**Background**

Builders of presses and moulding machines need an electro-hydraulic directional valve that starts, stops and reverses a large cylinder or motor on an electrical signal. It bolts to their existing manifolds. The maker is a hydraulics firm with iron casting, precision machining and a small coil shop. It will build 3,000 a year and sell at a middle price.

**Goals**

- Four ways and three positions. Without current it returns to the middle with every main port shut. Slow creep there is acceptable.
- Pass 400 L/min of mineral oil, losing no more than 10 bar on any path.
- Withstand 315 bar at P, A and B, 210 bar at T, and surges of 100 bar in the control drain Y.
- Work from a control supply of 10 to 210 bar. Supply and drain may be separate or taken from the main lines; the same valve must serve both.
- Change position within 150 ms on 24 V DC, also at 10% under voltage.
- Stay on indefinitely, or make 3,000 shifts an hour with each coil on half the time.
- Allow shifting by hand with a blunt tool when the current is off and the drain is unpressurised.

**Constraints**

- Mounting face ISO 4401-08. From the corner bolt, M12 at (0, 0), (53.2, 0), (130.2, 0), (0, 92.1), (77, 92.1), (130.2, 92.1). Ports up to 25 mm: T (29.4, 17.5), P (77, 17.5), A (53.2, 74.6), B (100.8, 74.6). X (17.5, 73) and Y (112.7, 19), up to 11.2 mm. Pins of 6 mm at (94.5, -4.8) and (29.4, 92.1).
- Electrical connection to EN 175301-803 form A, IP65 when plugged in.
- Within 330 x 130 mm in plan and 240 mm above the mounting face; at most 20 kg.
- Oil from -20 to +70 °C.
- The coil shop allows 5.1 A/mm² continuously in a sealed winding.
- Final assembly is by hand, so a part that would block the valve when reversed must not fit reversed.

---

**What has to move, and what can move it**

The brief asks for 315 bar at the working ports. I design for 350 bar at P, A and B, 250 bar at T and X, and 160 bar at Y, so there is something in hand.

Creep in the middle position is allowed, so one sliding spool can do all four ways. Four seated cartridge valves would leak less, but they need four bores, four covers and more control drillings for a tightness nobody asked for.

The ports set the gallery pitch at 23.8 mm: T, A, P, B and a second tank gallery. I choose a 32 mm spool with a 19 mm neck. The ring round the neck is π/4 x (32² - 19²) = 521 mm², against 491 mm² in a 25 mm port. A 25 mm spool with a 15 mm neck leaves 314 mm², and 400 L/min would run through it at 21 m/s.

Each gallery has a 15 mm wide machined recess. The inner lands are 25 mm wide, so they overlap it by 5 mm on each side. A stroke of 12 mm then opens 7 mm, or π x 32 x 7 = 704 mm². Round notches in the land edges reach 3 mm in, so the flow starts gently; the overlap there is still 2 mm.

The centring springs are of 4 mm wire on a mean diameter of 33 mm with four active coils. Their rate is 81,500 x 4⁴ / (8 x 33³ x 4) = 18.1 N/mm. They are fitted 11 mm short of free length, which gives about 200 N, and 417 N at full stroke.

Could a solenoid push that directly? The work is (200 + 417)/2 x 12 mm = 3.7 J. A small pilot spool moving 2.5 mm against 17 to 27 N takes 0.055 J, nearly seventy times less. So a small solenoid valve on top steers control oil to the ends of the main spool. Full stroke needs 417 N / 804 mm² = 5.2 bar, well under the 10 bar available. The swept volume is 9.7 cm³, so a 100 ms shift takes 5.8 L/min, which suits a size 6 pilot. I give it the ISO 4401-03 face, so that another size 6 valve can replace it.

**Iron round five galleries**

The body is sand cast, with a core for the bore, the galleries and the ways to the ports. Machining these curved passages from solid would need many crossing, plugged holes. Cored edges wander, so the recesses are cut afterwards and their flanks become the control edges.

The two tank galleries join through an arch over the other three, with 6 mm of iron between. Oil from B must cross it to reach T. At its waist it is 27 x 16 mm, so 400 L/min runs at about 15 m/s, and one velocity head is 1 bar. This is the tightest path.

I estimate 150 MPa at the gallery corners at 350 bar, and that load comes and goes at every shift. Grey iron GJL-300 would have little left for fatigue, so the body is ductile iron GJS-600, which yields at about 370 MPa. The covers and pilot body see no more than 250 bar and stay in GJL-300.

At 250 bar a cover is pushed off with 43 kN over its 47 mm seal and 2 kN at its feed seal. Four M10 screws at 60 N m clamp with about 30 kN each. That torque calls for class 10.9, which the parts list must still name. The screw pattern would let a cover go on upside down and block its oil feed, so a pin under the bore prevents that.

The control ways are 5 mm drillings. Under the pilot's P and T ports sit two M6 taper plugs. With them in, the pilot uses X and Y; taking one out joins it to P or T inside the body, and X or Y must then be shut in the manifold. No second casting is needed.

**A solenoid that does not fight the drain**

A dry solenoid needs a sealed push pin. At 100 bar in the drain, a 4 mm pin would be pushed back with 126 N, more than a magnet of this size pulls. I let drain oil fill the tube round the armature, so the pressure balances.

The tube has a soft steel pole, a stainless sleeve and a steel guide, brazed together. The sleeve keeps flux from bypassing the working gap. Its 1.5 mm wall carries about 16 x 10 / 1.5 = 107 MPa at 160 bar. The end plug is pushed out with 4.1 kN; the guide's end is rolled in over it, and the 2 mm lip sees 36 MPa in shear.

The coil has 1,365 turns of 0.4 mm wire, 19.2 ohms: 1.25 A and 30 W at 24 V. That is 10 A/mm², twice what the coil shop allows. Halving it at the same ampere-turns needs twice the copper. In the same length, the winding would grow from 38.5 to 51 mm across and the can from 45 to about 58 mm. The coil now clears the main body's top face by 1.5 mm, so the larger one would strike it unless the whole pilot were raised.

I use a bought form A plug with a power reducer instead. It gives full voltage for 0.15 s, then half. With the gap closed, 0.625 A should hold the armature at 5.0 A/mm² and 7.5 W; its grip against the 27 N spring must be measured with a hot coil at low voltage. At 3,000 shifts an hour, half the time on, the rms current is √((0.15 x 1.25² + 0.45 x 0.625²)/1.2) = 0.58 A.

**Making and closing it**

Spools are turned from 16MnCr5, case hardened and ground, then matched to honed bores: 0.02 mm of play on the main spool and 0.008 mm on the pilot. Tube parts are turned. The coil can is deep drawn, the yoke washer and blades are stamped, and the bobbin and nut are injection moulded. Epoxy is moulded over each finished coil. Screws, O-rings, sealing plugs, locating and push pins and cable plugs are bought.

Assembly starts with most of the plugs and the locating pins in the main body. The main spool slides in, followed at each end by washer, spring and cover. Each tube receives its armature and end plug before its end is rolled. The pilot spool, washers and springs go into the pilot body, and the tubes trap them. Coils slide over the tubes, nuts hold them, and the cable plugs follow. Four M5 screws fix the pilot, and the port O-rings go in last.

**Against the brief**

- Mounting face: met, with bolts, ports and pins at the brief's coordinates, main ports of 25 mm and X and Y of 11 mm against 11.2.
- Four ways, closed centre: met, with 5 mm of overlap, or 2 mm at the notches. The springs keep 200 N in the middle; return under full flow is to be tested.
- Plan and height: met, 296 x 117 mm against 330 x 130, and 212 mm above the face against 240.
- Mass: met, 17.5 kg against 20.
- 400 L/min within 10 bar: to be tested, B to T first.
- Pressures: to be tested by pressure cycling; the body stress is an estimate.
- Control supply from 10 bar: the springs need 5.2 bar; shifting under full flow is to be tested. The upper limit of 210 bar is below the design pressure of 250, which the same pressure test must prove.
- Separate or shared control lines: both are possible, but shared ones have a limit. An internal supply holds P to 250 bar, so a 315 bar system needs X. An internal drain holds T to 160 bar, so a 210 bar return needs Y. The buyer has yet to say whether that will do; if not, the supply needs a pressure reducer and the tubes must be made for 210 bar.
- 150 ms, and 10% under voltage: to be tested. I estimate 46 N of pull with a hot coil at low voltage, against a 27 N spring.
- Continuous duty and 3,000 shifts an hour: 5.0 against 5.1 A/mm² at 24 V, if the reducing plug holds at exactly half. Above 51% it would miss, so the supplier must confirm that share, and a heat run the temperature.
- Form A connection: met, with 6.3 x 0.8 mm blades 18 mm apart and an earth blade. IP65 and the oil temperature range: to be tested.
- Shifting by hand: the spring asks for 27 N plus seal friction; to be tested. The blunt tool must be thinner than 6 mm, as it follows the pin 4.5 mm into its hole. At 100 bar in the drain the 6 mm pin adds 283 N, too much for a hand. Drain pressure also returns the pin, so without it the pin may stay in against the armature. The pilot spring still pushes armature and pin back to the middle with at least 17 N, against a seal friction that I estimate at π x 6 mm x 0.25 N/mm = 4.7 N. That friction must be measured before release, cold and after long standing, since a pin that stuck harder than the spring would hold the valve open and could leave a press moving.
- Reversed parts: met. Pins let the covers on only one way round, and the uneven screw pattern does the same for the pilot. A plain end plug could go into its tube reversed. The hand pin's head would then stand 2 mm out and stop the armature after 1 mm of its 2.5 mm backward travel. So the plug and its seat are stepped: the plug's inner 6 mm are 16.8 mm across and enter the tube's 17 mm bore, and the rest fills an 18 mm seat. A reversed plug stops 6 mm too far out. It stands about 3 mm out of the still straight tube, with its narrow end where the lip should go, so the end cannot be rolled over it.
- Middle price at 3,000 a year: not costed; castings, machining and bought parts have still to be priced.

A plain plug would put the winding back at 10 A/mm², so the reducing plug must stay with the valve. Protection against a plain plug is missed: one fits too and could burn the coil. Each coil needs a thermal fuse before release, set in the resin against the full winding and rated above the heat of moulding and below what the wire's enamel stands; a blown fuse costs a coil. Its rating, place and joints have still to be worked out: the blades' tangs leave 17 mm between them for the fuse and both its leads, and soldering that close could open it. A trial with a plain plug must show that it opens in time, since the winding's middle runs hotter. The model does not have this fuse. The reducing plug's height and timing need checking against the supplier's sheet. The pilot play is finer than grinding can repeat, which means sorting spools to bores. A rolled tube cannot be opened and is replaced whole.

design.py (build123d, millimetres) builds the pieces and their assembly, and ends with product, the parts list, where each made piece names the folder of its shop programs. Part 1 of 2:

FILE: design.py
"""Two-stage electro-hydraulic directional valve, size 25: 4/3, spring centred, closed centre, 24 V DC pilot."""
import math

from build123d import *


# Mounting face, ISO 4401-08-08; x = 0 at port P, y = 0 midway between the bolt rows
BOLTS = [(u - 77, 46.05 - v) for u, v in ((0, 0), (53.2, 0), (130.2, 0), (0, 92.1), (77, 92.1), (130.2, 92.1))]
PORTS = {n: (u - 77, 46.05 - v) for n, u, v in (("T", 29.4, 17.5), ("A", 53.2, 74.6), ("P", 77, 17.5), ("B", 100.8, 74.6))}
PORT_X, PORT_Y, *PINS = [(u - 77, 46.05 - v) for u, v in ((17.5, 73), (112.7, 19), (94.5, -4.8), (29.4, 92.1))]
BOLT_HOLE, BOLT_SEAT, CLAMP_H = 14, 20, 41
PORT_D, PORT_DEPTH, PORT_SEAL = 25, 16, (33, 2.4)
XY_D, XY_DEPTH, XY_SEAL = 11, 8, (19, 2)
PIN_D, PIN_L, PIN_IN = 6, 16, 10  # spring pins

# Pilot face, ISO 4401-03 (NG6), turned half a turn from the mounting face
PILOT_BOLTS = [(21.5 - u, v - 15.5) for u, v in ((0, 0), (40.5, -0.75), (40.5, 31.75), (0, 31))]
PILOT_PORTS = {n: (21.5 - u, v - 15.5) for n, u, v in (("P", 21.5, 25.9), ("T", 21.5, 5.1), ("A", 12.7, 15.5), ("B", 30.2, 15.5))}
PILOT_PORT_D, PILOT_SEAL = 6.5, (11.7, 1.5)
PILOT_PIN, PILOT_PIN_HOLE = (21.5 - 33, 31.75 - 15.5), (4, 5)  # for a valve that has the standard's locating pin

# Main body, outside
BODY_L, BODY_W, BODY_H = 190, 72, 126
DRAFT, STOCK, PARTING = 2, 3, 40  # for the foundry
DECK_L, DECK_H, LEDGE_L, LEDGE_H, BODY_R = 131, 113, 185, 88, 3
FLANGE_L, FLANGE_W, FLANGE_H, FLANGE_RAKE, FLANGE_R = 150, 117, 43, 20.5, 6
FLANGE_X = (BOLTS[0][0] + BOLTS[2][0]) / 2
HUMP_LEAN, HUMP_KNEE, HUMP_RISE, POCKET_W = 13.5, 84, 35, 26
PAD_L, PAD_W, RIB_END, RIB_W, RIB_H = 80, 46, 81, 25, 120
# Main body, inside
AXIS_H, BORE, CORE_D = 46, 32, 26
PITCH, GALLERY_W, GALLERY_D = PORTS["B"][0], 12, 44  # galleries T, A, P, B, T
RECESS_W, RECESS_D = 15, 36  # cut into each cored gallery: its flanks are the control edges
LEAD_IN, LEAD_ANGLE = 0.5, 30  # a side, where a spool or an O-ring enters a bore
ARCH_Y, ARCH_W, ARCH_TOP, ARCH_H, ARCH_R = -4.5, 38, 90, 16, 30  # joins the tank galleries
WAIST_W, WAIST_L = 27, 10  # where the arch passes beside the internal pilot supply
LEG_H, LEG_D, LEG_W, PORT_CORE = 23, 30, 17, 21  # cored ways from gallery to port
LAND_D, CORE_R = 39, 3  # the legs widen only outside this circle, clear of the control edges
CHAMBER_D, SHOULDER = 40, 80  # spring chamber; the washer never reaches the cover's joint
WAY_D, WAY_H, WAY_PAST, RISER_LEAN, FEED_H, FEED_TOP = 5, 105, 1, 3, 31.5, 103  # pilot drillings
SELECTOR_H, SELECTOR_THREAD, EXPANDER = 100, 8, (6, 6)
RIB_SEAT, RIB_SEAT_X, RIB_THREAD = 15, 79.5, 9.5  # for a plug M8 x 1
PLUG_RING = (9.9, 6.5, 1)  # profile seal ISO 9974-2, captive under that plug's collar
M10_THREAD, M10_HOLE, M5_THREAD, M5_HOLE = 21, 26, 11, 14

# Covers
COVER_L, NOSE_L, COVER_H, COVER_TAPER, NOSE_TAPER, COVER_R = 42, 11, 80, 3, 18, 5
COVER_SCREWS, COVER_HOLE, HEAD_SEAT, NOTCH_R, SKIN = (46, 52), 11, 17.5, 9.5, 1.6
CHAMBER_L, COVER_SEAL, FEED_SEAL, FEED_SLANT, FEED_L = 36, (47, 2.3), (9.75, 1.5), 35, 25
COVER_PIN, COVER_PIN_HOLE = -31, (7, 7)  # a pin under the bore lets a cover on only with its feed upward

# Main spool, washers and springs
PLAY, PILOT_PLAY = 0.02, 0.008  # on the diameter; the spools are matched to their honed bores
STROKE, OVERLAP, NECK_D, NECK_R, END_LAND, STUB_D, STUB_R = 12, 5, 19, 3, 60, 22, 0.8
SPOOL_END = BODY_L / 2 + CHAMBER_L - STROKE
LAND = (PITCH - RECESS_W / 2 - OVERLAP, PITCH + RECESS_W / 2 + OVERLAP)
GROOVES, GROOVE = [PITCH - 2, PITCH + 2, *range(END_LAND + 4, SHOULDER, 4)], (1, 0.5)  # balance the pressure
NOTCH_D, NOTCH_DEPTH = 6, 2.5  # soften the opening
WASHER = (39, 24, 2)
SPRING = dict(wire=4, outer=37, active_coils=4, free_length=60, fitted_length=BODY_L / 2 + CHAMBER_L - SHOULDER - WASHER[2])

# Pilot valve
PILOT_L, PILOT_W, PILOT_H, PILOT_AXIS, PILOT_STOCK = 69, 45, 47, 24, 2
PILOT_HOLE, PILOT_SEAT, PILOT_CLAMP = 5.5, 10, 42
PILOT_BORE, PILOT_CORE, PILOT_GALLERY_D, PILOT_CORED_W, PILOT_TANK = 12, 9.5, 18, 4.5, 16.75
PILOT_GALLERY, BRIDGE_Y, BRIDGE_H = (6.5, 11), -8, (5, 12.5)  # A and B are cut, P and T are cored
PILOT_WAY, PILOT_PORT_DEPTH = 4.5, {"P": 11, "T": 10, "A": 15.8, "B": 15.8}
PILOT_SHOULDER, TUBE_THREAD, TUBE_SEAL, VENT_D, VENT_R = 22.5, 20, (20.4, 2.8), 2, 8.2  # M20 x 1, tightened to 25 N m
TUBE_LEAD_IN, PILOT_LEAD_IN = 0.4, 0.25
PILOT_STROKE, PILOT_NECK, PILOT_NECK_R, PILOT_STUB, PILOT_END = 2.5, 7, 1, 6, 30
PILOT_LANDS, PILOT_GROOVE = [(5.5, 10), (18.5, PILOT_SHOULDER)], (0.6, 0.3)  # at rest P is shut, A and B drain
PILOT_WASHER, COIL_GROOVE = (14, 6.3, 1), (26.4, 30.8, 1.15)
PILOT_SPRING = dict(wire=1.1, outer=11, active_coils=4, free_length=18.5, fitted_length=14)  # 17 to 27 N

# Core tube; lengths run outward from the pilot body's end face
TUBE_D, TUBE_BORE, TUBE_END, TIP_D = 23, 17, 72, 21.7
NOSE, NECK, POCKET_D, WASHER_ROOM, PIN_BORE = 8.8, 18, 12, (15, 1), 5
POCKET_END = PILOT_SHOULDER + PILOT_WASHER[2] + PILOT_SPRING["fitted_length"] - PILOT_L / 2
POLE_FACE, POLE_RIM, RIM_BORE, RIM_TIP, FLATS_AF, FLATS = 23.5, 26.5, 17.2, 18, 21, (6, 14)
SLEEVE_BORE, SLEEVE_AT, SLEEVE_L, LAP, BRAZE_GAP = 20, 18.5, 17, 5, 0.05
NUT_THREAD = (52.5, 66)  # M23 x 1
SHIM, ARMATURE_L, ARMATURE_PLAY, ARMATURE_EDGE, OIL_HOLE, OIL_R = (9, 4.2, 0.5), 26, 0.05, 0.2, 2.5, 6
ARMATURE_SKIN = 0.05  # hard, non-magnetic nickel-phosphorus: the bearing that keeps iron off iron
ARMATURE_D = TUBE_BORE - ARMATURE_PLAY - 2 * ARMATURE_SKIN
ARMATURE_AT = POLE_FACE + SHIM[2] + PILOT_STROKE
PUSH_D, PUSH_L, PUSH_SEAT = 4, 40, 3.98  # the pin is pressed down to the floor of its seat
PUSH_IN = PILOT_END - PILOT_L / 2 + PUSH_L - ARMATURE_AT
PLUG_D, PLUG_AT, PLUG_L, PLUG_EDGE, LIP_D, LIP_R = 18, 55.5, 14.5, 0.6, 15, 2  # the guide's end is rolled in over the plug
PLUG_NOSE = (16.8, 6)  # the plug's inner end; reversed, the plug stands out of the tube and cannot be rolled in
OVERRIDE_D, OVERRIDE_L, OVERRIDE_HEAD, SLIP = 6, 15.5, (9, 2), 0.05
SEAL_W, SEAL_DEPTH, PLUG_SEAL_AT, OVERRIDE_SEAL_AT = 2.1, 1.2, 8, 9  # grooves for cords of 1.5
OVERRIDE_TRAVEL = PLUG_AT - ARMATURE_AT - ARMATURE_L + PILOT_STROKE

# Coil and nut
VOLTS, WATTS = 24, 30  # DC, for pulling in; the cable plug's reducer then holds with a quarter of these watts
COIL_D, COIL_L, COIL_BORE, CAN_T, CAN_R = 45, 50, 23.2, 2, 3
SLOT_W, SLOT_L, YOKE_T, EAR_W, EAR_END, TIGHT = 24, 24, 3, 6, 22.2, 0.08
BOBBIN_T, BOBBIN_HUB, BOBBIN_PLAY, GATE_FLAT, WINDING_D, WIRE = 1.2, 25.8, 0.2, 19, 38.5, 0.4
BOBBIN_L, CHEEK = COIL_L - CAN_T - YOKE_T - BOBBIN_PLAY, YOKE_T + 1.8  # the near cheek carries the terminals
LUG_W, LUG_H, LUG_AT, LEAD_X, WRAP_AT = 4, 5.5, 1.8, 5.5, 7  # the solder stays clear of the bobbin
CAN_RIM = 0.2  # stands back, so that the yoke washer bears on the pilot body
BLOCK_W, BLOCK_L, BLOCK_TOP, SOCKET_AT = 34.5, 33, 28.5, 19.5
BLADE_W, BLADE_T, BLADE_PITCH, BLADE_H = 6.3, 0.8, 18, 11  # EN 175301-803 (DIN 43650) form A
TANG_H, TANG_W, ANCHOR_H, ANCHOR_D, INSERT = 23.5, 3, 25.5, 2, (5.5, 8)
EARTH_FOOT, EARTH_R = 4.7, 0.5
NUT_D, NUT_L, NUT_NECK, NUT_RIBS, NUT_AF, NUT_HOLE = 34.5, 21, (33, 2.5), (3.5, 16), 27, 22.2
FLUTES, FLUTE_R, FLUTE_DEPTH, NUT_TURN = 10, 5, 1.4, 41
NUT_SEAL, NUT_THREAD_START, NUT_THREAD_END = (29.2, 2), 3.5, 17.5

# Cable plug, form A, and plates
PULL_IN, HOLD = 0.15, 0.5  # its power reducer gives full voltage for so many seconds, then chops it to this share
CAP_W, GASKET_T, GASKET_FITTED = 27, 1.5, 1.3
CAP_H, CAP_SEAT, CAP_SCREW = 32, 28, 35  # the tall housing, with the power reducer over its terminals
GLAND_H, GLAND_AT, GLAND_THREAD = 17, 28, 15.2  # Pg 9
PLATE_T, NAMEPLATE, NAMEPLATE_TAB, NAMEPLATE_PINS = 0.5, (60, 21), (30, 44), [(28, 8.5), (-28, -8.5)]
NAMEPLATE_PIN, TYPE_PIN = (2, 5), (1.6, 3)
TYPE_PLATE, TYPE_PINS, TYPE_H, LABEL, LABEL_H = (45, 9), [(-20.3, 0), (20.3, 0)], 120.5, (56, 16, 0.3), 20

LOW, HIGH = (Align.CENTER, Align.CENTER, Align.MIN), (Align.CENTER, Align.CENTER, Align.MAX)
CUT = Mode.SUBTRACT
UP, DOWN = (0, 0, 1), (0, 0, -1)


def tan(angle):
    return math.tan(math.radians(angle))


def rod(d, z0, z1, mode=Mode.ADD):
    with Locations((0, 0, z0)):
        Cylinder(d / 2, z1 - z0, align=LOW, mode=mode)


def cone(d0, d1, z0, z1, mode=Mode.ADD):
    with Locations((0, 0, z0)):
        Cone(d0 / 2, d1 / 2, z1 - z0, align=LOW, mode=mode)


def lead_in(d, z, width=LEAD_IN, mode=CUT):
    """Widens the mouth of a bore that opens upward at z."""
    cone(d, d + 2 * width, z - width / tan(LEAD_ANGLE), z, mode)


def groove(d0, d1, z0, z1):
    add(Pos(0, 0, z0) * make_ring(d1, d0, z1 - z0), mode=CUT)


def drill(at, along, d, depth, lead=0, mode=CUT):
    with Locations(Plane(at, z_dir=along)):
        rod(d, -lead, depth, mode)


def rim(part, z):
    """The largest circle at that height."""
    return part.edges().filter_by(GeomType.CIRCLE).filter_by_position(Axis.Z, z - 0.01, z + 0.01).sort_by(SortBy.RADIUS)[-1]


def wall_y(z):
    return BODY_W / 2 - abs(z - PARTING) * tan(DRAFT)


def drillings():
    """The deep pilot ways of the main body, each as its mouth and its end."""
    lean = WAY_H * tan(RISER_LEAN)
    (xx, xy), (yx, yy), (px, py), (tx, ty) = PORT_X, PORT_Y, PILOT_PORTS["P"], PILOT_PORTS["T"]
    return {"X riser": ((xx, xy, 0), (xx, xy + lean, WAY_H)),
            "Y riser": ((yx, yy, 0), (yx, yy - lean, WAY_H)),
            "X cross": ((xx, wall_y(WAY_H), WAY_H), (xx, xy + lean - WAY_D / 2, WAY_H)),
            "Y cross": ((yx, wall_y(WAY_H), WAY_H), (yx, ty, WAY_H)),
            "supply": ((-RIB_SEAT_X, py, WAY_H), (px, py, WAY_H)),
            "drain": ((RIB_SEAT_X, ty, WAY_H), (tx, ty, WAY_H)),
            "right feed": ((BODY_L / 2, 0, AXIS_H + FEED_H), (*PILOT_PORTS["A"], FEED_TOP)),
            "left feed": ((-BODY_L / 2, 0, AXIS_H + FEED_H), (*PILOT_PORTS["B"], FEED_TOP)),
            "internal supply": ((px, py, BODY_H), (px, py, AXIS_H + BORE / 2)),
            "internal drain": ((tx, ty, BODY_H), (tx, ty, ARCH_TOP - 2))}


TYPE_SEAT = Plane((0, PAD_W / 2 + (BODY_H + STOCK - TYPE_H) * tan(1), TYPE_H), x_dir=(-1, 0, 0), z_dir=(0, 1, tan(1)))
LABEL_SEAT = Plane((0, -FLANGE_W / 2 + (PARTING - LABEL_H) * tan(1), LABEL_H), x_dir=(1, 0, 0), z_dir=(0, -1, -tan(1)))


def make_ring(outer, inner, length):
    with BuildPart() as ring:
        rod(outer, 0, length)
        rod(inner, 0, length, CUT)
    return ring.part


def body_flange():
    """The bolting flange, with the humps that rise between the bolt pockets."""
    with BuildPart() as flange:
        with BuildSketch(Plane.XY.offset(PARTING)) as plan:
            inner = BODY_W / 2 - 1
            long = FLANGE_L / 2 + (FLANGE_W / 2 - inner) * tan(FLANGE_RAKE)
            half = [(long + 10, inner), (long, inner), (FLANGE_L / 2, FLANGE_W / 2), (-FLANGE_L / 2, FLANGE_W / 2), (-long - 3 * tan(FLANGE_RAKE), inner - 3)]
            with Locations((FLANGE_X, 0)):
                Polygon(*half, *[(x, -y) for x, y in half[::-1]], align=None)
            fillet(plan.vertices().filter_by(lambda v: abs(v.X - FLANGE_X) < long + 0.5), FLANGE_R)
        extrude(amount=FLANGE_H - PARTING, taper=HUMP_LEAN)
        extrude(plan.sketch, amount=-PARTING - STOCK, taper=1)
        with BuildSketch(Plane.YZ.offset(FLANGE_X)) as hump:
            knee = FLANGE_W / 2 - (HUMP_KNEE - PARTING) * tan(HUMP_LEAN)
            half = [(FLANGE_W / 2, PARTING), (knee, HUMP_KNEE), (knee - 20, HUMP_KNEE + 20 * tan(HUMP_RISE))]
            Polygon(*half, *[(-y, z) for y, z in half[::-1]], align=None)
            fillet(hump.vertices().group_by(Axis.Y)[1], 5)
        extrude(amount=BOLTS[2][0] - FLANGE_X, both=True)
        with BuildPart(mode=CUT) as pockets:
            with BuildSketch(Plane.XY.offset(FLANGE_H)):
                with Locations(*[(x, y + math.copysign(20, y)) for x, y in BOLTS]):
                    SlotCenterToCenter(40, POCKET_W, rotation=90)
            extrude(amount=60, taper=-2.5)
            fillet(pockets.edges().group_by(Axis.Z)[0], 3)
        lips = flange.edges().filter_by(Axis.X).filter_by_position(Axis.Z, FLANGE_H - 0.1, FLANGE_H + 0.1)
        fillet(lips.filter_by(lambda e: abs(e.center().Y) > FLANGE_W / 2 - 1), 1.5)
    return flange.part


def body_casting():
    """The main body's outside as cast, with stock on base, pad and ends."""
    with BuildPart() as casting:
        with BuildSketch(Plane.XZ) as side:
            end = BODY_L / 2 + STOCK
            half = [(end, -STOCK), (end + 1, PARTING), (end, LEDGE_H), (LEDGE_L / 2, LEDGE_H), (DECK_L / 2, DECK_H)]
            Polygon(*half, *[(-x, z) for x, z in half[::-1]], align=None)
            fillet(side.vertices().group_by(Axis.Y)[-1], 5)
            fillet(side.vertices().filter_by(lambda v: abs(abs(v.X) - LEDGE_L / 2) < 0.1), 2)
        extrude(amount=BODY_W, both=True)
        with BuildSketch(Plane.YZ):
            half = [(wall_y(z), z) for z in (-STOCK, PARTING, BODY_H)]
            Polygon(*half, *[(-y, z) for y, z in half[::-1]], align=None)
        extrude(amount=BODY_L, both=True, mode=Mode.INTERSECT)
        fillet(casting.edges().filter_by(Axis.X).group_by(Axis.Z)[-1], BODY_R)
        add(body_flange())
        for s, (x, _) in ((-1, BOLTS[0]), (1, BOLTS[2])):  # coves along the corner pockets
            with BuildSketch(Plane.YZ.offset(x - s * 4)):
                with Locations((0, FLANGE_H)):
                    Rectangle(2 * (wall_y(FLANGE_H) + BODY_R - 0.5), 2 * BODY_R - 1)
                with Locations((0, FLANGE_H + BODY_R - 0.1)), GridLocations(2 * (wall_y(FLANGE_H) + BODY_R - 0.2), 0, 2, 1):
                    Circle(BODY_R, mode=CUT)
            extrude(amount=s * 19.5)
        for s, port in ((-1, "P"), (1, "T")):  # ribs over the pilot supply and drain
            with BuildPart() as rib:
                with BuildSketch(Plane.XY.offset(RIB_H)):
                    with Locations((s * RIB_END / 2, PILOT_PORTS[port][1])):
                        RectangleRounded(RIB_END, RIB_W - 1, 3)
                extrude(amount=LEDGE_H - RIB_H, taper=-1)
                fillet(rib.edges().group_by(Axis.Z)[-1], 2)
        with BuildSketch(Plane.XY.offset(BODY_H + STOCK)):
            RectangleRounded(PAD_L, PAD_W, 3)
        extrude(amount=WAY_H - BODY_H, taper=-1)
        feet = casting.edges().filter_by_position(Axis.Z, LEDGE_H + 1, DECK_H + 0.01)
        fillet(feet.filter_by(lambda e: all(abs(v.Y) < PAD_W / 2 + 1 and v.Z < DECK_H + 0.01 for v in e.vertices())), 2)
    return casting.part


def body_core():
    """Bore, five galleries, the arch that joins the tank galleries, and the ways to the ports."""
    with BuildPart() as core:
        outer = 2 * PITCH + GALLERY_W / 2
        with BuildSketch(Plane.XY) as plan:
            with Locations((0, ARCH_Y)):
                Rectangle(BODY_L, ARCH_W)
            with Locations((0, ARCH_Y + ARCH_W / 2)):
                Trapezoid(WAIST_L + 2 * (ARCH_W - WAIST_W), ARCH_W - WAIST_W, 45, rotation=180, align=(Align.CENTER, Align.MIN), mode=CUT)
            fillet(plan.vertices(), 10)
        extrude(amount=BODY_H)
        with BuildSketch(Plane.XZ), Locations((0, AXIS_H)):
            RectangleRounded(2 * outer, 2 * (ARCH_TOP - AXIS_H), ARCH_R)
            RectangleRounded(2 * (outer - GALLERY_W), 2 * (ARCH_TOP - ARCH_H - AXIS_H), ARCH_R - ARCH_H, mode=CUT)
        extrude(amount=ARCH_W, both=True, mode=Mode.INTERSECT)
        fillet(core.edges().filter_by(lambda e: abs((e % 0.5).Y) < 0.9 and abs((e % 0.5).X) > 0.1), CORE_R)
        split(bisect_by=Plane.XY.offset(AXIS_H + 1))
        for x, y in (*PORTS.values(), (2 * PITCH, None)):
            with BuildPart() as gallery:
                with BuildSketch(Plane.YZ.offset(x)) as outline:
                    with Locations((0, AXIS_H)):
                        Circle(GALLERY_D / 2)
                    if y:
                        SlotCenterPoint((y / 2, (AXIS_H + LEG_H) / 2), (y, LEG_H), LEG_D - 2)
                        fillet(outline.vertices().filter_by(lambda v: abs(math.hypot(v.X, v.Y - AXIS_H) - GALLERY_D / 2) < 0.1), 30)
                extrude(amount=GALLERY_W / 2, both=True)
                fillet(gallery.edges().group_by(Axis.X)[0] + gallery.edges().group_by(Axis.X)[-1], CORE_R)
        for x, y in PORTS.values():
            with BuildPart() as leg:
                with BuildSketch(Plane.YZ.offset(x)) as outline:
                    SlotCenterPoint((y / 2, (AXIS_H + LEG_H) / 2), (y, LEG_H), LEG_D)
                    with Locations((0, AXIS_H)):
                        Circle(LAND_D / 2, mode=CUT)
                    fillet(outline.vertices().sort_by_distance((0, AXIS_H, 0))[:2], CORE_R + 0.5)
                extrude(amount=LEG_W / 2, both=True)
                fillet(leg.edges().group_by(Axis.X)[0] + leg.edges().group_by(Axis.X)[-1], CORE_R)
            with BuildPart() as port:
                with Locations((x, y, -STOCK)):
                    Cylinder(PORT_CORE / 2, LEG_H + STOCK + 4, align=LOW)
                fillet(port.edges().group_by(Axis.Z)[-1], 6)
        with Locations(Plane.YZ * Pos(0, AXIS_H)):
            Cylinder(CORE_D / 2, BODY_L + 4 * STOCK)
    return core.part


def make_main_body():
    with BuildPart() as body:
        add(body_casting())
        Box(BODY_L, 2 * FLANGE_W, BODY_H, align=LOW, mode=Mode.INTERSECT)
        add(body_core(), mode=CUT)
        with BuildPart(mode=CUT):  # mounting face
            with Locations(*BOLTS):
                rod(BOLT_HOLE, 0, CLAMP_H)
                rod(BOLT_SEAT, CLAMP_H, BODY_H)
            with Locations(*PORTS.values()):
                rod(PORT_D, 0, PORT_DEPTH)
                rod(PORT_SEAL[0], 0, PORT_SEAL[1])
            with Locations(PORT_X, PORT_Y):
                rod(XY_D, 0, XY_DEPTH)
                rod(XY_SEAL[0], 0, XY_SEAL[1])
            with Locations(*PINS):
                rod(PIN_D, 0, PIN_IN + 1)
        with BuildPart(mode=CUT):  # spool bore and cover faces
            with Locations(*[Plane((s * BODY_L / 2, 0, AXIS_H), x_dir=(0, 1, 0), z_dir=(-s, 0, 0)) for s in (1, -1)]):
                rod(CHAMBER_D, 0, BODY_L / 2 - SHOULDER)
                with GridLocations(*COVER_SCREWS, 2, 2):
                    rod(10, 0, M10_THREAD)
                    rod(8.5, 0, M10_HOLE)
            for s in (1, -1):
                drill((s * BODY_L / 2, 0, AXIS_H + COVER_PIN), (-s, 0, 0), PIN_D, PIN_IN + 1, mode=Mode.ADD)
                with Locations(Plane((0, 0, AXIS_H), z_dir=(s, 0, 0))):
                    lead_in(BORE, SHOULDER, mode=Mode.ADD)
            with Locations(Plane.YZ * Pos(0, AXIS_H)):
                rod(BORE, -SHOULDER, SHOULDER)
                for k in range(-2, 3):
                    rod(RECESS_D, k * PITCH - RECESS_W / 2, k * PITCH + RECESS_W / 2)
        with BuildPart(mode=CUT):  # pilot face and pilot ways
            with Locations(*PILOT_BOLTS):
                rod(5, BODY_H - M5_THREAD, BODY_H)
                rod(4.2, BODY_H - M5_HOLE, BODY_H)
            drill((*PILOT_PIN, BODY_H), DOWN, *PILOT_PIN_HOLE, mode=Mode.ADD)
            with Locations(*PILOT_PORTS.values()):
                rod(PILOT_PORT_D, SELECTOR_H, BODY_H)
            with Locations(PILOT_PORTS["P"], PILOT_PORTS["T"]):
                rod(6, SELECTOR_H - SELECTOR_THREAD, SELECTOR_H)
            for name, (mouth, end) in drillings().items():
                way = Vector(end) - Vector(mouth)
                with Locations(Plane(mouth, z_dir=way)):
                    rod(WAY_D, -2, way.length + WAY_PAST)
                    if name in ("X cross", "Y cross"):
                        rod(EXPANDER[0], -2, EXPANDER[1])
                    if name in ("supply", "drain"):
                        rod(RIB_SEAT, -10, 0)
                        rod(8, 0, RIB_THREAD)
                        rod(7, 0, RIB_THREAD + 2.5)
            with Locations(TYPE_SEAT), Locations(*TYPE_PINS):
                rod(TYPE_PIN[0], -TYPE_PIN[1], 1)
    return body.part


def cover_casting():
    """A tapered block; its nose is notched for the screw heads."""
    seat = COVER_L + SKIN
    with BuildPart() as casting:
        with BuildSketch():
            RectangleRounded(BODY_W, COVER_H, COVER_R + 2)
        extrude(amount=seat, taper=COVER_TAPER)
        with BuildPart() as nose:
            with BuildSketch(Plane.XY.offset(seat)):
                Rectangle(BODY_W - 2 * seat * tan(COVER_TAPER), COVER_H - 2 * seat * tan(COVER_TAPER))
            extrude(amount=NOSE_L - SKIN, taper=NOSE_TAPER)
            with BuildSketch(Plane.XY.offset(seat)):
                with GridLocations(COVER_SCREWS[0] + 20, COVER_SCREWS[1] + 20, 2, 2):
                    RectangleRounded(2 * NOTCH_R + 20, 2 * NOTCH_R + 20, NOTCH_R)
            extrude(amount=NOSE_L, taper=-3, mode=CUT)
            fillet(nose.edges().filter_by(GeomType.LINE).filter_by(lambda e: e.length > (NOSE_L - SKIN) * 1.03 and abs(e.center().Z - seat - NOSE_L / 2) < 1), 3)
            fillet(nose.edges().group_by(Axis.Z)[-1], 1)
    return casting.part


def make_cover():
    with BuildPart() as cover:
        add(cover_casting())
        rod(CHAMBER_D, 0, CHAMBER_L, CUT)
        drill((0, 0, 0), UP, *COVER_SEAL)
        drill((0, COVER_PIN, 0), UP, *COVER_PIN_HOLE)
        with GridLocations(*COVER_SCREWS, 2, 2):
            rod(COVER_HOLE, 0, COVER_L, CUT)
            rod(HEAD_SEAT, COVER_L, COVER_L + NOSE_L, CUT)
        drill((0, FEED_H, 0), UP, *FEED_SEAL)
        drill((0, FEED_H, FEED_SEAL[1]), (0, -tan(FEED_SLANT), 1), WAY_D, FEED_L, lead=2)
    return cover.part


def make_main_spool():
    with BuildPart() as spool:
        rod(BORE - PLAY, 0, SHOULDER)
        chamfer(rim(spool, SHOULDER), LEAD_IN)
        rod(STUB_D, SHOULDER, SPOOL_END)
        chamfer(rim(spool, SPOOL_END), 1)
        fillet(spool.edges().filter_by_position(Axis.Z, SHOULDER, SHOULDER).sort_by(SortBy.LENGTH)[0], STUB_R)
        for z in GROOVES:
            groove(BORE - 2 * GROOVE[1], BORE, z - GROOVE[0] / 2, z + GROOVE[0] / 2)
        with BuildSketch(Plane.XZ):
            for z0, z1 in ((-LAND[0], LAND[0]), (LAND[1], END_LAND)):
                with Locations((NECK_D / 2, z0)):
                    RectangleRounded(BORE, z1 - z0, NECK_R, align=Align.MIN)
        revolve(axis=Axis.Z, mode=CUT)
        for z in LAND:
            for s in (1, -1):
                drill((0, s * (BORE / 2 - NOTCH_DEPTH), z), (0, s, 0), NOTCH_D, NOTCH_DEPTH + 1)
        mirror(about=Plane.XY)
    return spool.part


def make_main_washer():
    return make_ring(*WASHER)


def make_spring(wire, outer, fitted_length, **_):
    return make_ring(outer, outer - 2 * wire, fitted_length)


def pilot_casting():
    with BuildPart() as casting:
        with BuildSketch(Plane.XY.offset(PILOT_AXIS)) as plan:
            Rectangle(PILOT_L + 2 * PILOT_STOCK + 1, PILOT_W)
        extrude(amount=PILOT_H + PILOT_STOCK - PILOT_AXIS, taper=1)
        extrude(plan.sketch, amount=-PILOT_AXIS - PILOT_STOCK, taper=1)
    return casting.part


def pilot_core():
    """Bore, supply gallery, and the two tank galleries with the bridge under them."""
    low = sum(BRIDGE_H) / 2
    with BuildPart() as core:
        for x, y in ((0, PILOT_PORTS["P"][1]), (PILOT_TANK, BRIDGE_Y), (-PILOT_TANK, BRIDGE_Y)):
            with BuildPart() as gallery:
                with BuildSketch(Plane.YZ.offset(x)):
                    with Locations((0, PILOT_AXIS)):
                        Circle(PILOT_GALLERY_D / 2)
                    SlotCenterPoint((y / 2, (PILOT_AXIS + low) / 2), (0.8 * y, low + 2), 7)
                extrude(amount=PILOT_CORED_W / 2, both=True)
        with BuildPart() as bridge:
            with Locations((0, BRIDGE_Y, low)):
                Box(2 * PILOT_TANK + PILOT_CORED_W, PILOT_CORED_W, BRIDGE_H[1] - BRIDGE_H[0])
            fillet(bridge.edges(), 2)
        with Locations(Plane.YZ * Pos(0, PILOT_AXIS)):
            Cylinder(PILOT_CORE / 2, 2 * PILOT_SHOULDER + 4)
        for s in (1, -1):
            with Locations(Plane((0, 0, PILOT_AXIS), z_dir=(s, 0, 0))):
                rod(TUBE_THREAD - 5, PILOT_SHOULDER + PILOT_STOCK, PILOT_L / 2 + 2 * PILOT_STOCK)
    return core.part


def make_pilot_body():
    with BuildPart() as body:
        add(pilot_casting())
        Box(PILOT_L, 2 * PILOT_W, PILOT_H, align=LOW, mode=Mode.INTERSECT)
        add(pilot_core(), mode=CUT)
        for s in (1, -1):
            with Locations(Plane((0, 0, PILOT_AXIS), z_dir=(s, 0, 0))):
                rod(PILOT_BORE, 0, PILOT_SHOULDER + 1, CUT)
                lead_in(PILOT_BORE, PILOT_SHOULDER, PILOT_LEAD_IN)
                rod(PILOT_GALLERY_D, *PILOT_GALLERY, CUT)
                rod(TUBE_THREAD - 1, PILOT_SHOULDER, PILOT_L / 2, CUT)
                rod(TUBE_THREAD, PILOT_SHOULDER + 1.5, PILOT_L / 2, CUT)
                rod(TUBE_SEAL[0], PILOT_L / 2 - TUBE_SEAL[1], PILOT_L / 2, CUT)
                lead_in(TUBE_SEAL[0], PILOT_L / 2, TUBE_LEAD_IN)
                groove(*COIL_GROOVE[:2], PILOT_L / 2 - COIL_GROOVE[2], PILOT_L / 2)
            drill((s * PILOT_SHOULDER, 0, PILOT_AXIS - VENT_R), (-s, 0, 0), VENT_D, PILOT_SHOULDER - PILOT_TANK)  # spring room to tank
        for name, (x, y) in PILOT_PORTS.items():
            drill((x, y, 0), UP, PILOT_WAY, PILOT_PORT_DEPTH[name])
            drill((x, y, 0), UP, *PILOT_SEAL)
        for x, y in PILOT_BOLTS:
            drill((x, y, 0), UP, PILOT_HOLE, PILOT_H)
            drill((x, y, PILOT_CLAMP), UP, PILOT_SEAT, PILOT_H)
        for x, y in NAMEPLATE_PINS:
            drill((x, y, PILOT_H), DOWN, NAMEPLATE_PIN[0], NAMEPLATE_PIN[1] + 0.5)
    return body.part


def make_pilot_spool():
    with BuildPart() as spool:
        rod(PILOT_NECK, 0, PILOT_SHOULDER)
        rod(PILOT_STUB, PILOT_SHOULDER, PILOT_END)
        chamfer(rim(spool, PILOT_END), 0.5)
        for z0, z1 in PILOT_LANDS:
            rod(PILOT_BORE - PILOT_PLAY, z0, z1)
            groove(PILOT_BORE - 2 * PILOT_GROOVE[1], PILOT_BORE, (z0 + z1 - PILOT_GROOVE[0]) / 2, (z0 + z1 + PILOT_GROOVE[0]) / 2)
        chamfer(rim(spool, PILOT_SHOULDER), PILOT_LEAD_IN)
        fillet(spool.edges().filter_by(GeomType.CIRCLE).filter_by(lambda e: abs(e.radius - PILOT_NECK / 2) < 0.01 and e.center().Z > 1), PILOT_NECK_R)
        mirror(about=Plane.XY)
    return spool.part


def make_pilot_washer():
    return make_ring(*PILOT_WASHER)


def make_pole():
    with BuildPart() as pole:
        rod(TUBE_THREAD, -NOSE, -TUBE_SEAL[1])
        chamfer(rim(pole, -NOSE), 0.6)
        rod(NECK, -TUBE_SEAL[1], 0)  # thread relief and O-ring seat
        rod(TUBE_D, 0, SLEEVE_AT)
        rod(SLEEVE_BORE - BRAZE_GAP, SLEEVE_AT, POLE_FACE)
        cone(SLEEVE_BORE - BRAZE_GAP, RIM_TIP, POLE_FACE, POLE_RIM)
        drill((0, 0, -NOSE), UP, *WASHER_ROOM)
        rod(POCKET_D, -NOSE, POCKET_END, CUT)
        rod(PIN_BORE, POCKET_END, POLE_FACE, CUT)
        rod(RIM_BORE, POLE_FACE, POLE_RIM, CUT)  # the armature dips into this coned rim, which evens out the pull
        with Locations((0, 0, FLATS[0])), GridLocations(0, FLATS_AF + 4, 1, 2):  # spanner flats
            Box(TUBE_D, 4, FLATS[1] - FLATS[0], align=LOW, mode=CUT)
    return pole.part


def make_sleeve():
    return make_ring(TUBE_D, SLEEVE_BORE, SLEEVE_L)


def guide_tube(end):
    """The guide as turned, with its end still straight."""
    start = SLEEVE_AT + SLEEVE_L
    with BuildPart() as tube:
        rod(SLEEVE_BORE - BRAZE_GAP, start - LAP, start)
        rod(TUBE_D, start, NUT_THREAD[1])
        chamfer(rim(tube, NUT_THREAD[1]), (TUBE_D - TIP_D) / 2)
        rod(TIP_D, NUT_THREAD[1], end)
        rod(TUBE_BORE, start - LAP, end, CUT)
        rod(PLUG_D, PLUG_AT + PLUG_NOSE[1], end, CUT)
    return tube.part


def make_guide():
    seat = PLUG_AT + PLUG_L
    with BuildPart() as guide:
        add(guide_tube(seat - PLUG_EDGE))
        rod(TIP_D, seat - PLUG_EDGE, TUBE_END)  # the rolled lip
        fillet(rim(guide, TUBE_END), LIP_R)
        cone(PLUG_D, PLUG_D - 2 * PLUG_EDGE, seat - PLUG_EDGE, seat, CUT)
        rod(LIP_D, seat, TUBE_END, CUT)
    return guide.part


def make_armature():
    with BuildPart() as armature:
        rod(ARMATURE_D, 0, ARMATURE_L)
        chamfer(armature.edges().filter_by(GeomType.CIRCLE), ARMATURE_EDGE)
        rod(PUSH_SEAT, 0, PUSH_IN, CUT)
        with PolarLocations(OIL_R, 2):
            rod(OIL_HOLE, 0, ARMATURE_L, CUT)
    return armature.part


def make_shim():
    return make_ring(*SHIM)


def make_end_plug():
    with BuildPart() as plug:
        rod(PLUG_NOSE[0], 0, PLUG_NOSE[1])
        rod(PLUG_D - SLIP, PLUG_NOSE[1], PLUG_L)
        chamfer(rim(plug, PLUG_L), PLUG_EDGE)
        groove(PLUG_D - 2 * SEAL_DEPTH, PLUG_D, PLUG_SEAL_AT, PLUG_SEAL_AT + SEAL_W)
        rod(OVERRIDE_D, 0, PLUG_L, CUT)
        rod(OVERRIDE_HEAD[0] + 1, 0, OVERRIDE_HEAD[1], CUT)
        with Locations(Plane((0, 0, OVERRIDE_HEAD[1]), z_dir=DOWN)):
            lead_in(OVERRIDE_D, 0)
    return plug.part


def make_override_pin():
    with BuildPart() as pin:
        rod(OVERRIDE_HEAD[0], 0, OVERRIDE_HEAD[1])
        rod(OVERRIDE_D - SLIP, 0, OVERRIDE_L)
        chamfer(rim(pin, OVERRIDE_L), 0.5)
        groove(OVERRIDE_D - 2 * SEAL_DEPTH, OVERRIDE_D, OVERRIDE_SEAL_AT, OVERRIDE_SEAL_AT + SEAL_W)
    return pin.part


def bobbin_room():
    """What the winding fills; the cheeks have 2 degrees of draft for the side cores."""
    near, far = CHEEK, YOKE_T + BOBBIN_L - BOBBIN_T
    lean = (WINDING_D - BOBBIN_HUB) / 2 * tan(2)
    with BuildPart() as room:
        with BuildSketch(Plane.XZ):
            Polygon((BOBBIN_HUB / 2, near + lean), (WINDING_D / 2, near), (WINDING_D / 2, far), (BOBBIN_HUB / 2, far - lean), align=None)
        revolve(axis=Axis.Z)
    return room.part


def make_bobbin():
    with BuildPart() as bobbin:
        rod(WINDING_D, YOKE_T, YOKE_T + BOBBIN_L)
        with BuildSketch(Plane.XY.offset(YOKE_T)):  # the terminal board stands out through the can's slot
            Trapezoid(BLADE_PITCH + LUG_W + 1, TANG_H + LUG_H / 2, 89, align=(Align.CENTER, Align.MIN))
        extrude(amount=CHEEK - YOKE_T)
        add(bobbin_room(), mode=CUT)
        with Locations((0, TANG_H, LUG_AT)), GridLocations(BLADE_PITCH, 0, 2, 1):  # pockets for the blades' tangs
            Box(LUG_W, LUG_H, YOKE_T - LUG_AT, align=LOW)
            Box(BLADE_T, TANG_W - TIGHT, CHEEK - LUG_AT, align=LOW, mode=CUT)
        with Locations(Plane((LEAD_X, BOBBIN_HUB / 2 - 0.8, CHEEK), z_dir=(0, 1, 0))):  # the start lead climbs in this groove, clear of the layers
            cone(1, 1.4, 0, TANG_H - LUG_H, CUT)
        split(bisect_by=Plane.YZ.offset(GATE_FLAT), keep=Keep.BOTTOM)  # a flat for the gate's stub
        for way in (UP, DOWN):
            with Locations(Plane((0, 0, YOKE_T + BOBBIN_L / 2), z_dir=way)):
                cone(COIL_BORE, COIL_BORE + BOBBIN_L * tan(0.6), 0, BOBBIN_L / 2, CUT)
    return bobbin.part


def make_winding():
    z = CHEEK + WRAP_AT
    with BuildPart() as winding:
        add(bobbin_room())
        with Locations((0, TANG_H, z)), GridLocations(BLADE_PITCH, 0, 2, 1):  # each bared end goes three times round a tang, and is soldered
            Box(BLADE_T + 2 * WIRE, TANG_W + 2 * WIRE, 3 * WIRE)
            Box(BLADE_T, TANG_W, 3 * WIRE, mode=CUT)
        for s in (1, -1):
            start = (s * LEAD_X, WINDING_D / 2 - 3, z)
            with BuildLine() as lead:
                FilletPolyline(start, (s * LEAD_X, TANG_H, z), (s * (BLADE_PITCH - BLADE_T - WIRE) / 2, TANG_H, z), radius=1.5)
            with BuildSketch(Plane(start, z_dir=(0, 1, 0))):
                Circle(WIRE / 2)
            sweep(path=lead.wire())
    return winding.part


def ears(width):
    """Three ears seat the yoke washer in notches of the can's rim, and tie the slit rim against spreading."""
    with BuildSketch() as sketch:
        with PolarLocations(0, 3, start_angle=180, angular_range=270):
            Rectangle(COIL_D, width, align=(Align.MIN, Align.CENTER))
    return sketch.sketch


def make_can():
    with BuildPart() as can:
        rod(COIL_D, CAN_RIM, COIL_L)
        fillet(rim(can, COIL_L), CAN_R)
        offset(amount=-CAN_T, openings=can.faces().sort_by(Axis.Z)[0])
        rod(COIL_BORE, 0, COIL_L, CUT)
        with BuildSketch(Plane.XZ):
            RectangleRounded(SLOT_W, 2 * SLOT_L, 2)
        extrude(amount=-COIL_D, mode=CUT)
        extrude(ears(EAR_W - TIGHT), YOKE_T, mode=CUT)
    return can.part


def make_yoke_washer():
    with BuildPart() as washer:
        with BuildSketch():
            add(ears(EAR_W))
            Rectangle(2 * EAR_END, 2 * EAR_END, mode=Mode.INTERSECT)
            Circle((COIL_D - 2 * CAN_T + TIGHT) / 2)
            Circle(COIL_BORE / 2, mode=CUT)
        extrude(amount=YOKE_T)
    return washer.part


def contact(foot):
    """The outline of a blade, from that height up."""
    with BuildSketch() as flat:
        with Locations((0, foot)):
            Rectangle(BLADE_W, BLOCK_TOP + BLADE_H - foot, align=(Align.CENTER, Align.MIN))
        fillet(flat.vertices().group_by(Axis.Y)[-1], 1.5)
    return flat.sketch


def make_blade():
    with BuildPart() as blade:
        with BuildSketch() as flat:
            add(contact(TANG_H - TANG_W / 2))
            with Locations((0, TANG_H)):  # the tang is pressed into the bobbin
                Rectangle(SOCKET_AT - LUG_AT, TANG_W, align=(Align.MIN, Align.CENTER))
            fillet(flat.vertices().filter_by(lambda v: v.Y < BLOCK_TOP), 0.5)
            with Locations((0, ANCHOR_H)):  # the resin keys through this hole
                Circle(ANCHOR_D / 2, mode=CUT)
        extrude(amount=BLADE_T / 2, both=True)
    return blade.part


def make_earth_blade():
    """Its bent foot is projection welded to the can."""
    knee = COIL_D / 2 + BLADE_T + EARTH_R
    with BuildPart() as blade:
        extrude(contact(knee), BLADE_T / 2, both=True)
        with BuildSketch(Plane.YZ) as foot:
            with Locations((COIL_D / 2, BLADE_T / 2)):
                Rectangle(BLADE_T, EARTH_FOOT, align=(Align.MIN, Align.MAX))
                Rectangle(2 * (BLADE_T + EARTH_R), BLADE_T, align=(Align.MIN, Align.MAX))
            for corner, radius in (((COIL_D / 2 + BLADE_T, -BLADE_T / 2), EARTH_R), ((COIL_D / 2, BLADE_T / 2), EARTH_R + BLADE_T)):
                fillet(foot.vertices().sort_by_distance((*corner, 0))[0], radius)
        extrude(amount=BLADE_W / 2, both=True)
    return blade.part


BLADE_PLACES = [Pos(s * BLADE_PITCH / 2, 0, SOCKET_AT) * Rot(0, 90, 0) for s in (1, -1)]
EARTH_PLACE = Pos(0, 0, SOCKET_AT + BLADE_PITCH / 2)
SOCKET = Plane((0, BLOCK_TOP, SOCKET_AT), x_dir=(0, 0, 1), z_dir=(0, 1, 0)).location


def make_insert():
    with BuildPart() as insert:
        rod(INSERT[0], -INSERT[1], 0)
        groove(INSERT[0] - 1.2, INSERT[0], -5, -3)
        rod(3, 1.5 - INSERT[1], 0, CUT)
    return insert.part


def coil_inserts():
    """All that the jacket is moulded over."""
    return [make_can(), make_yoke_washer(), make_bobbin(), make_winding(), EARTH_PLACE * make_earth_blade(),
            *[place * make_blade() for place in BLADE_PLACES], SOCKET * make_insert()]


def make_jacket():
    with BuildPart() as jacket:
        with BuildSketch(Plane.XZ.offset(-13)), Locations((0, CAN_RIM)):
            Rectangle(BLOCK_W, BLOCK_L, align=(Align.CENTER, Align.MIN))
        extrude(amount=13 - BLOCK_TOP, taper=1)
        fillet(jacket.edges().filter_by(Axis.Z).group_by(Axis.Y)[-1], 1.8)
        rod(COIL_D - CAN_T, YOKE_T, COIL_L - CAN_T)
        rod(WINDING_D, 0, COIL_L, CUT)
        add(coil_inserts(), mode=CUT)
        with Locations(SOCKET):
            rod(INSERT[0] - 2, 1 - INSERT[1], 0, CUT)
    return jacket.part


def make_coil_nut():
    foot, top = NUT_RIBS
    lean = (top - foot) * tan(0.6)
    with BuildPart() as nut:
        rod(NUT_NECK[0], 0, NUT_NECK[1])
        rod(NUT_D, NUT_NECK[1], foot)
        with Locations((0, 0, foot)):
            Cone(NUT_D / 2, NUT_D / 2 - lean, top - foot, align=LOW)
            fillet(rim(nut, top), 1)
            with PolarLocations(NUT_D / 2 - FLUTE_DEPTH + FLUTE_R, FLUTES, start_angle=18):
                Cone(FLUTE_R, FLUTE_R + lean, top - foot, align=LOW, mode=CUT)
        with BuildSketch(Plane.XY.offset(top)):
            RegularPolygon(NUT_AF / 2, 6, major_radius=False)
        extrude(amount=NUT_L - top, taper=1)
        rod(NUT_SEAL[0], 0, NUT_SEAL[1], CUT)
        rod(TUBE_D + 0.4, 0, NUT_THREAD_START, CUT)
        rod(TUBE_D, 0, NUT_THREAD_END, CUT)
        cone(NUT_HOLE, NUT_HOLE + 0.1, NUT_THREAD_END, NUT_L, CUT)
    return nut.part


def make_nameplate():
    with BuildPart() as plate:
        with BuildSketch() as flat:
            Rectangle(*NAMEPLATE)
            with Locations(((PILOT_BOLTS[0][0] + PILOT_BOLTS[1][0]) / 2, 0)):
                Rectangle(*NAMEPLATE_TAB)
            fillet(flat.vertices().filter_by(lambda v: abs(v.X) < NAMEPLATE[0] / 2 - 1 and abs(v.Y) < NAMEPLATE_TAB[1] / 2 - 1), PILOT_SEAT / 2)
            with Locations(*NAMEPLATE_PINS):
                Circle(1.15, mode=CUT)
        extrude(amount=PLATE_T)
    return plate.part


def make_type_plate():
    with BuildPart() as plate:
        with BuildSketch():
            RectangleRounded(*TYPE_PLATE, 1)
            with Locations(*TYPE_PINS):
                Circle(0.9, mode=CUT)
        extrude(amount=PLATE_T)
    return plate.part


def make_label():
    with BuildPart() as label:
        with BuildSketch():
            RectangleRounded(*LABEL[:2], 1)
        extrude(amount=LABEL[2])
    return label.part


# Bought parts
def blade_slots(depth):
    with GridLocations(0, BLADE_PITCH, 1, 2):
        Box(BLADE_W + 0.4, BLADE_T, depth, align=LOW, mode=CUT)
    with Locations((BLADE_PITCH / 2, 0)):
        Box(BLADE_T, BLADE_W + 0.4, depth, align=LOW, mode=CUT)


def make_cable_plug():
    with BuildPart() as plug:
        Box(CAP_W, CAP_W, CAP_H, align=LOW)
        fillet(plug.edges().filter_by(lambda e: e.center().Z > 1), 2)
        with Locations(Plane.YZ * Pos(0, GLAND_H)):
            rod(18, 0, GLAND_AT)
            for k in range(5):
                groove(17.2, 18, GLAND_AT - 1.4 * k - 1.2, GLAND_AT - 1.4 * k - 0.6)
            rod(GLAND_THREAD, GLAND_AT - 8, GLAND_AT, CUT)
            rod(8, 8, GLAND_AT, CUT)
        rod(3.2, 0, CAP_H, CUT)
        rod(7.2, CAP_SEAT, CAP_H, CUT)
        with Locations((0, 0, CAP_H)), PolarLocations(8.4, 4):
            Box(2.2, 8, 0.6, align=HIGH, mode=CUT)
        with Locations((0, 0, CAP_H)), GridLocations(0, 2 * 8.4, 1, 2):
            Box(4.5, 1.2, 1.6, align=HIGH, mode=CUT)
        blade_slots(BLADE_H)
    return plug.part


def make_gland_nut():
    with BuildPart() as nut:
        rod(GLAND_THREAD, -6, 0)
        rod(16.5, 0, 2.5)
        rod(20, 2.5, 7.5)
        with PolarLocations(11.5, 10):
            rod(5, 2.5, 7.5, CUT)
        rod(8, -6, 7.5, CUT)
    return nut.part


def make_gasket():
    with BuildPart() as gasket:
        with BuildSketch():
            RectangleRounded(CAP_W, CAP_W, 2)
            Circle(1.7, mode=CUT)
        extrude(amount=GASKET_T)
        blade_slots(GASKET_T)
    return gasket.part


def key_socket(af, top, depth):
    add(extrude(Pos(0, 0, top) * Face(Wire.make_polygon([Vector(af / 3 ** 0.5, 0).rotate(Axis.Z, 60 * k) for k in range(6)])), -depth, mode=Mode.PRIVATE), mode=CUT)


def make_socket_screw(d, length, head, af):
    with BuildPart() as screw:
        rod(d, -length, 0)
        rod(head, 0, d)
        chamfer([rim(screw, d), rim(screw, -length)], d / 12)
        key_socket(af, d, 0.55 * d)
    return screw.part


def make_plug_screw():
    with BuildPart() as screw:
        rod(3, -CAP_SCREW, 0)
        rod(5.6, 0, 2.4)
        fillet(rim(screw, 2.4), 1.3)
        with Locations((0, 0, 2.4)), PolarLocations(0, 2, angular_range=180):
            Box(3.2, 0.8, 1.5, align=HIGH, mode=CUT)
    return screw.part


def make_selector_plug():
    with BuildPart() as plug:
        rod(6, -6, 0)  # seals by a thread that tapers 1 in 16
        chamfer(rim(plug, -6), 0.6)
        key_socket(3, 0, 2.3)
    return plug.part


def make_screw_plug():
    with BuildPart() as plug:
        rod(8, -8, -1.5)
        rod(PLUG_RING[1], -1.5, 0)
        rod(12, 0, 4)
        groove(PLUG_RING[1], PLUG_RING[0], 0, 0.8 * PLUG_RING[2])
        chamfer([rim(plug, 4), rim(plug, -8)], 0.6)
        key_socket(4, 4, 3.5)
    return plug.part


def make_expander():
    with BuildPart() as plug:
        rod(EXPANDER[0], -EXPANDER[1], -0.2)
        rod(4.5, -0.8, 0, CUT)
    return plug.part


def make_push_pin():
    with BuildPart() as pin:
        rod(PUSH_D, 0, PUSH_L)
        chamfer(pin.edges().filter_by(GeomType.CIRCLE), PUSH_D / 10)
    return pin.part


def make_spring_pin():
    with BuildPart() as pin:
        rod(PIN_D, 0, PIN_L)
        chamfer(pin.edges().filter_by(GeomType.CIRCLE), 0.6)
        rod(PIN_D - 2.4, 0, PIN_L, CUT)
        Box(0.6, PIN_D, PIN_L, align=(Align.CENTER, Align.MIN, Align.MIN), mode=CUT)
    return pin.part


def make_grooved_pin(d, length):
    with BuildPart() as pin:
        rod(d, -length, 0)
        rod(1.75 * d, 0, 0.6 * d)
        fillet(rim(pin, 0.6 * d), 0.55 * d)
    return pin.part


def make_oring(bore, cord):
    return Torus((bore + cord) / 2, cord / 2)


if __name__ == "__main__":
    SIDES = (Rot(0, 0, 0), Rot(0, 0, 180))  # copy 1 is on the right, copy 2 on the left
    FACE_Z = PIN_L - PIN_IN  # the locating pins stand out under the mounting face
    PILOT_Z = BODY_H + PILOT_AXIS
    PILOT_TOP = BODY_H + PILOT_H

    def ends(piece, x, z, place=Location()):
        return [side * Pos(x, 0, z) * Plane.YZ.location * place * piece for side in SIDES]

    def tubes(piece, at=0, place=Location()):
        return ends(piece, PILOT_L / 2 + at, PILOT_Z, place)

    def mouths(piece, names, out=0):
        return [Plane(a, z_dir=Vector(a) - Vector(b)).location * Pos(0, 0, out) * piece for a, b in (drillings()[n] for n in names)]

    cover_screw, pilot_screw = make_socket_screw(10, 60, 16, 8), make_socket_screw(5, 50, 8.5, 4)
    blade, selector, spring_pin = make_blade(), make_selector_plug(), make_spring_pin()
    # All face O-rings are 2 to 3% larger than their seats, so that they stay in
    port_ring, xy_ring, pilot_ring = make_oring(28, 3), make_oring(14.5, 2.5), make_oring(8, 2)
    name_pin, type_pin = make_grooved_pin(*NAMEPLATE_PIN), make_grooved_pin(*TYPE_PIN)
    cap = SOCKET * Pos(0, 0, GASKET_FITTED)
    assembly = Compound(children=[
        Location() * make_main_body(),  # Main body-1
        Pos(0, 0, AXIS_H) * Plane.YZ.location * make_main_spool(),  # Main spool-1
        *ends(make_main_washer(), SHOULDER, AXIS_H),  # Main washer
        *ends(make_spring(**SPRING), SHOULDER + WASHER[2], AXIS_H),  # Main spring
        *ends(make_cover(), BODY_L / 2, AXIS_H),  # Cover
        *ends(make_oring(42, 3), BODY_L / 2 + COVER_SEAL[1] / 2, AXIS_H),  # Cover O-ring
        *ends(make_oring(6, 2), BODY_L / 2 + FEED_SEAL[1] / 2, AXIS_H + FEED_H),  # Feed O-ring
        *[s for place in GridLocations(*COVER_SCREWS, 2, 2) for s in ends(cover_screw, BODY_L / 2 + COVER_L, AXIS_H, place)],  # Cover screw
        *[Pos(x, y, 3 / 2) * port_ring for x, y in PORTS.values()],  # Port O-ring
        *[Pos(x, y, 2.5 / 2) * xy_ring for x, y in (PORT_X, PORT_Y)],  # XY O-ring
        *[Pos(x, y, PIN_IN - PIN_L) * spring_pin for x, y in PINS],  # Locating pin
        *ends(spring_pin, BODY_L / 2 - PIN_IN, AXIS_H + COVER_PIN),  # Cover pin
        *[Pos(*PILOT_PORTS[n], SELECTOR_H) * selector for n in "PT"],  # Selector plug
        *mouths(make_expander(), ("X cross", "Y cross")),  # Expander plug
        *mouths(make_screw_plug(), ("drain", "supply")),  # Screw plug
        *mouths(make_ring(*PLUG_RING), ("drain", "supply"), -0.2 * PLUG_RING[2]),  # Screw plug seal
        TYPE_SEAT.location * make_type_plate(),  # Type plate-1
        *[TYPE_SEAT.location * Pos(x, y, PLATE_T) * type_pin for x, y in TYPE_PINS],  # Type plate pin
        LABEL_SEAT.location * make_label(),  # Label-1
        Pos(0, 0, BODY_H) * make_pilot_body(),  # Pilot body-1
        *[Pos(x, y, BODY_H + PILOT_SEAL[1] / 2) * pilot_ring for x, y in PILOT_PORTS.values()],  # Pilot O-ring
        *[Pos(x, y, BODY_H + PILOT_CLAMP) * pilot_screw for x, y in PILOT_BOLTS],  # Pilot screw
        Pos(0, 0, PILOT_TOP) * make_nameplate(),  # Nameplate-1
        *[Pos(x, y, PILOT_TOP + PLATE_T) * name_pin for x, y in NAMEPLATE_PINS],  # Nameplate pin
        Pos(0, 0, PILOT_Z) * Plane.YZ.location * make_pilot_spool(),  # Pilot spool-1
        *ends(make_pilot_washer(), PILOT_SHOULDER, PILOT_Z),  # Pilot washer
        *ends(make_spring(**PILOT_SPRING), PILOT_SHOULDER + PILOT_WASHER[2], PILOT_Z),  # Pilot spring
        *tubes(make_pole()),  # Pole
        *tubes(make_oring(17.5, 1.5), -TUBE_SEAL[1] / 2),  # Tube O-ring
        *tubes(make_sleeve(), SLEEVE_AT),  # Sleeve
        *tubes(make_guide()),  # Guide
        *tubes(make_armature(), ARMATURE_AT),  # Armature
        *ends(make_push_pin(), PILOT_END, PILOT_Z),  # Push pin
        *tubes(make_shim(), ARMATURE_AT - SHIM[2]),  # Shim
        *tubes(make_end_plug(), PLUG_AT),  # End plug
        *tubes(make_oring(15, 1.5), PLUG_AT + PLUG_SEAL_AT + SEAL_W / 2),  # End plug O-ring
        *tubes(make_override_pin(), PLUG_AT),  # Override pin
        *tubes(make_oring(3.5, 1.5), PLUG_AT + OVERRIDE_SEAL_AT + SEAL_W / 2),  # Override O-ring
        *tubes(make_oring(27, 1.5), -COIL_GROOVE[2] / 2),  # Coil O-ring
        *tubes(make_can()),  # Coil can
        *tubes(make_yoke_washer()),  # Yoke washer
        *tubes(make_bobbin()),  # Bobbin
        *tubes(make_winding()),  # Winding
        *[b for place in BLADE_PLACES for b in tubes(blade, 0, place)],  # Blade
        *tubes(make_earth_blade(), 0, EARTH_PLACE),  # Earth blade
        *tubes(make_insert(), 0, SOCKET),  # Threaded insert
        *tubes(make_jacket()),  # Coil jacket
        *tubes(make_oring(22, 2.5), COIL_L + NUT_SEAL[1] / 2),  # Nut O-ring
        *tubes(make_coil_nut(), COIL_L, Rot(0, 0, -NUT_TURN)),  # Coil nut
        *tubes(make_gasket(), 0, SOCKET * Pos(0, 0, (GASKET_FITTED - GASKET_T) / 2)),  # Plug gasket
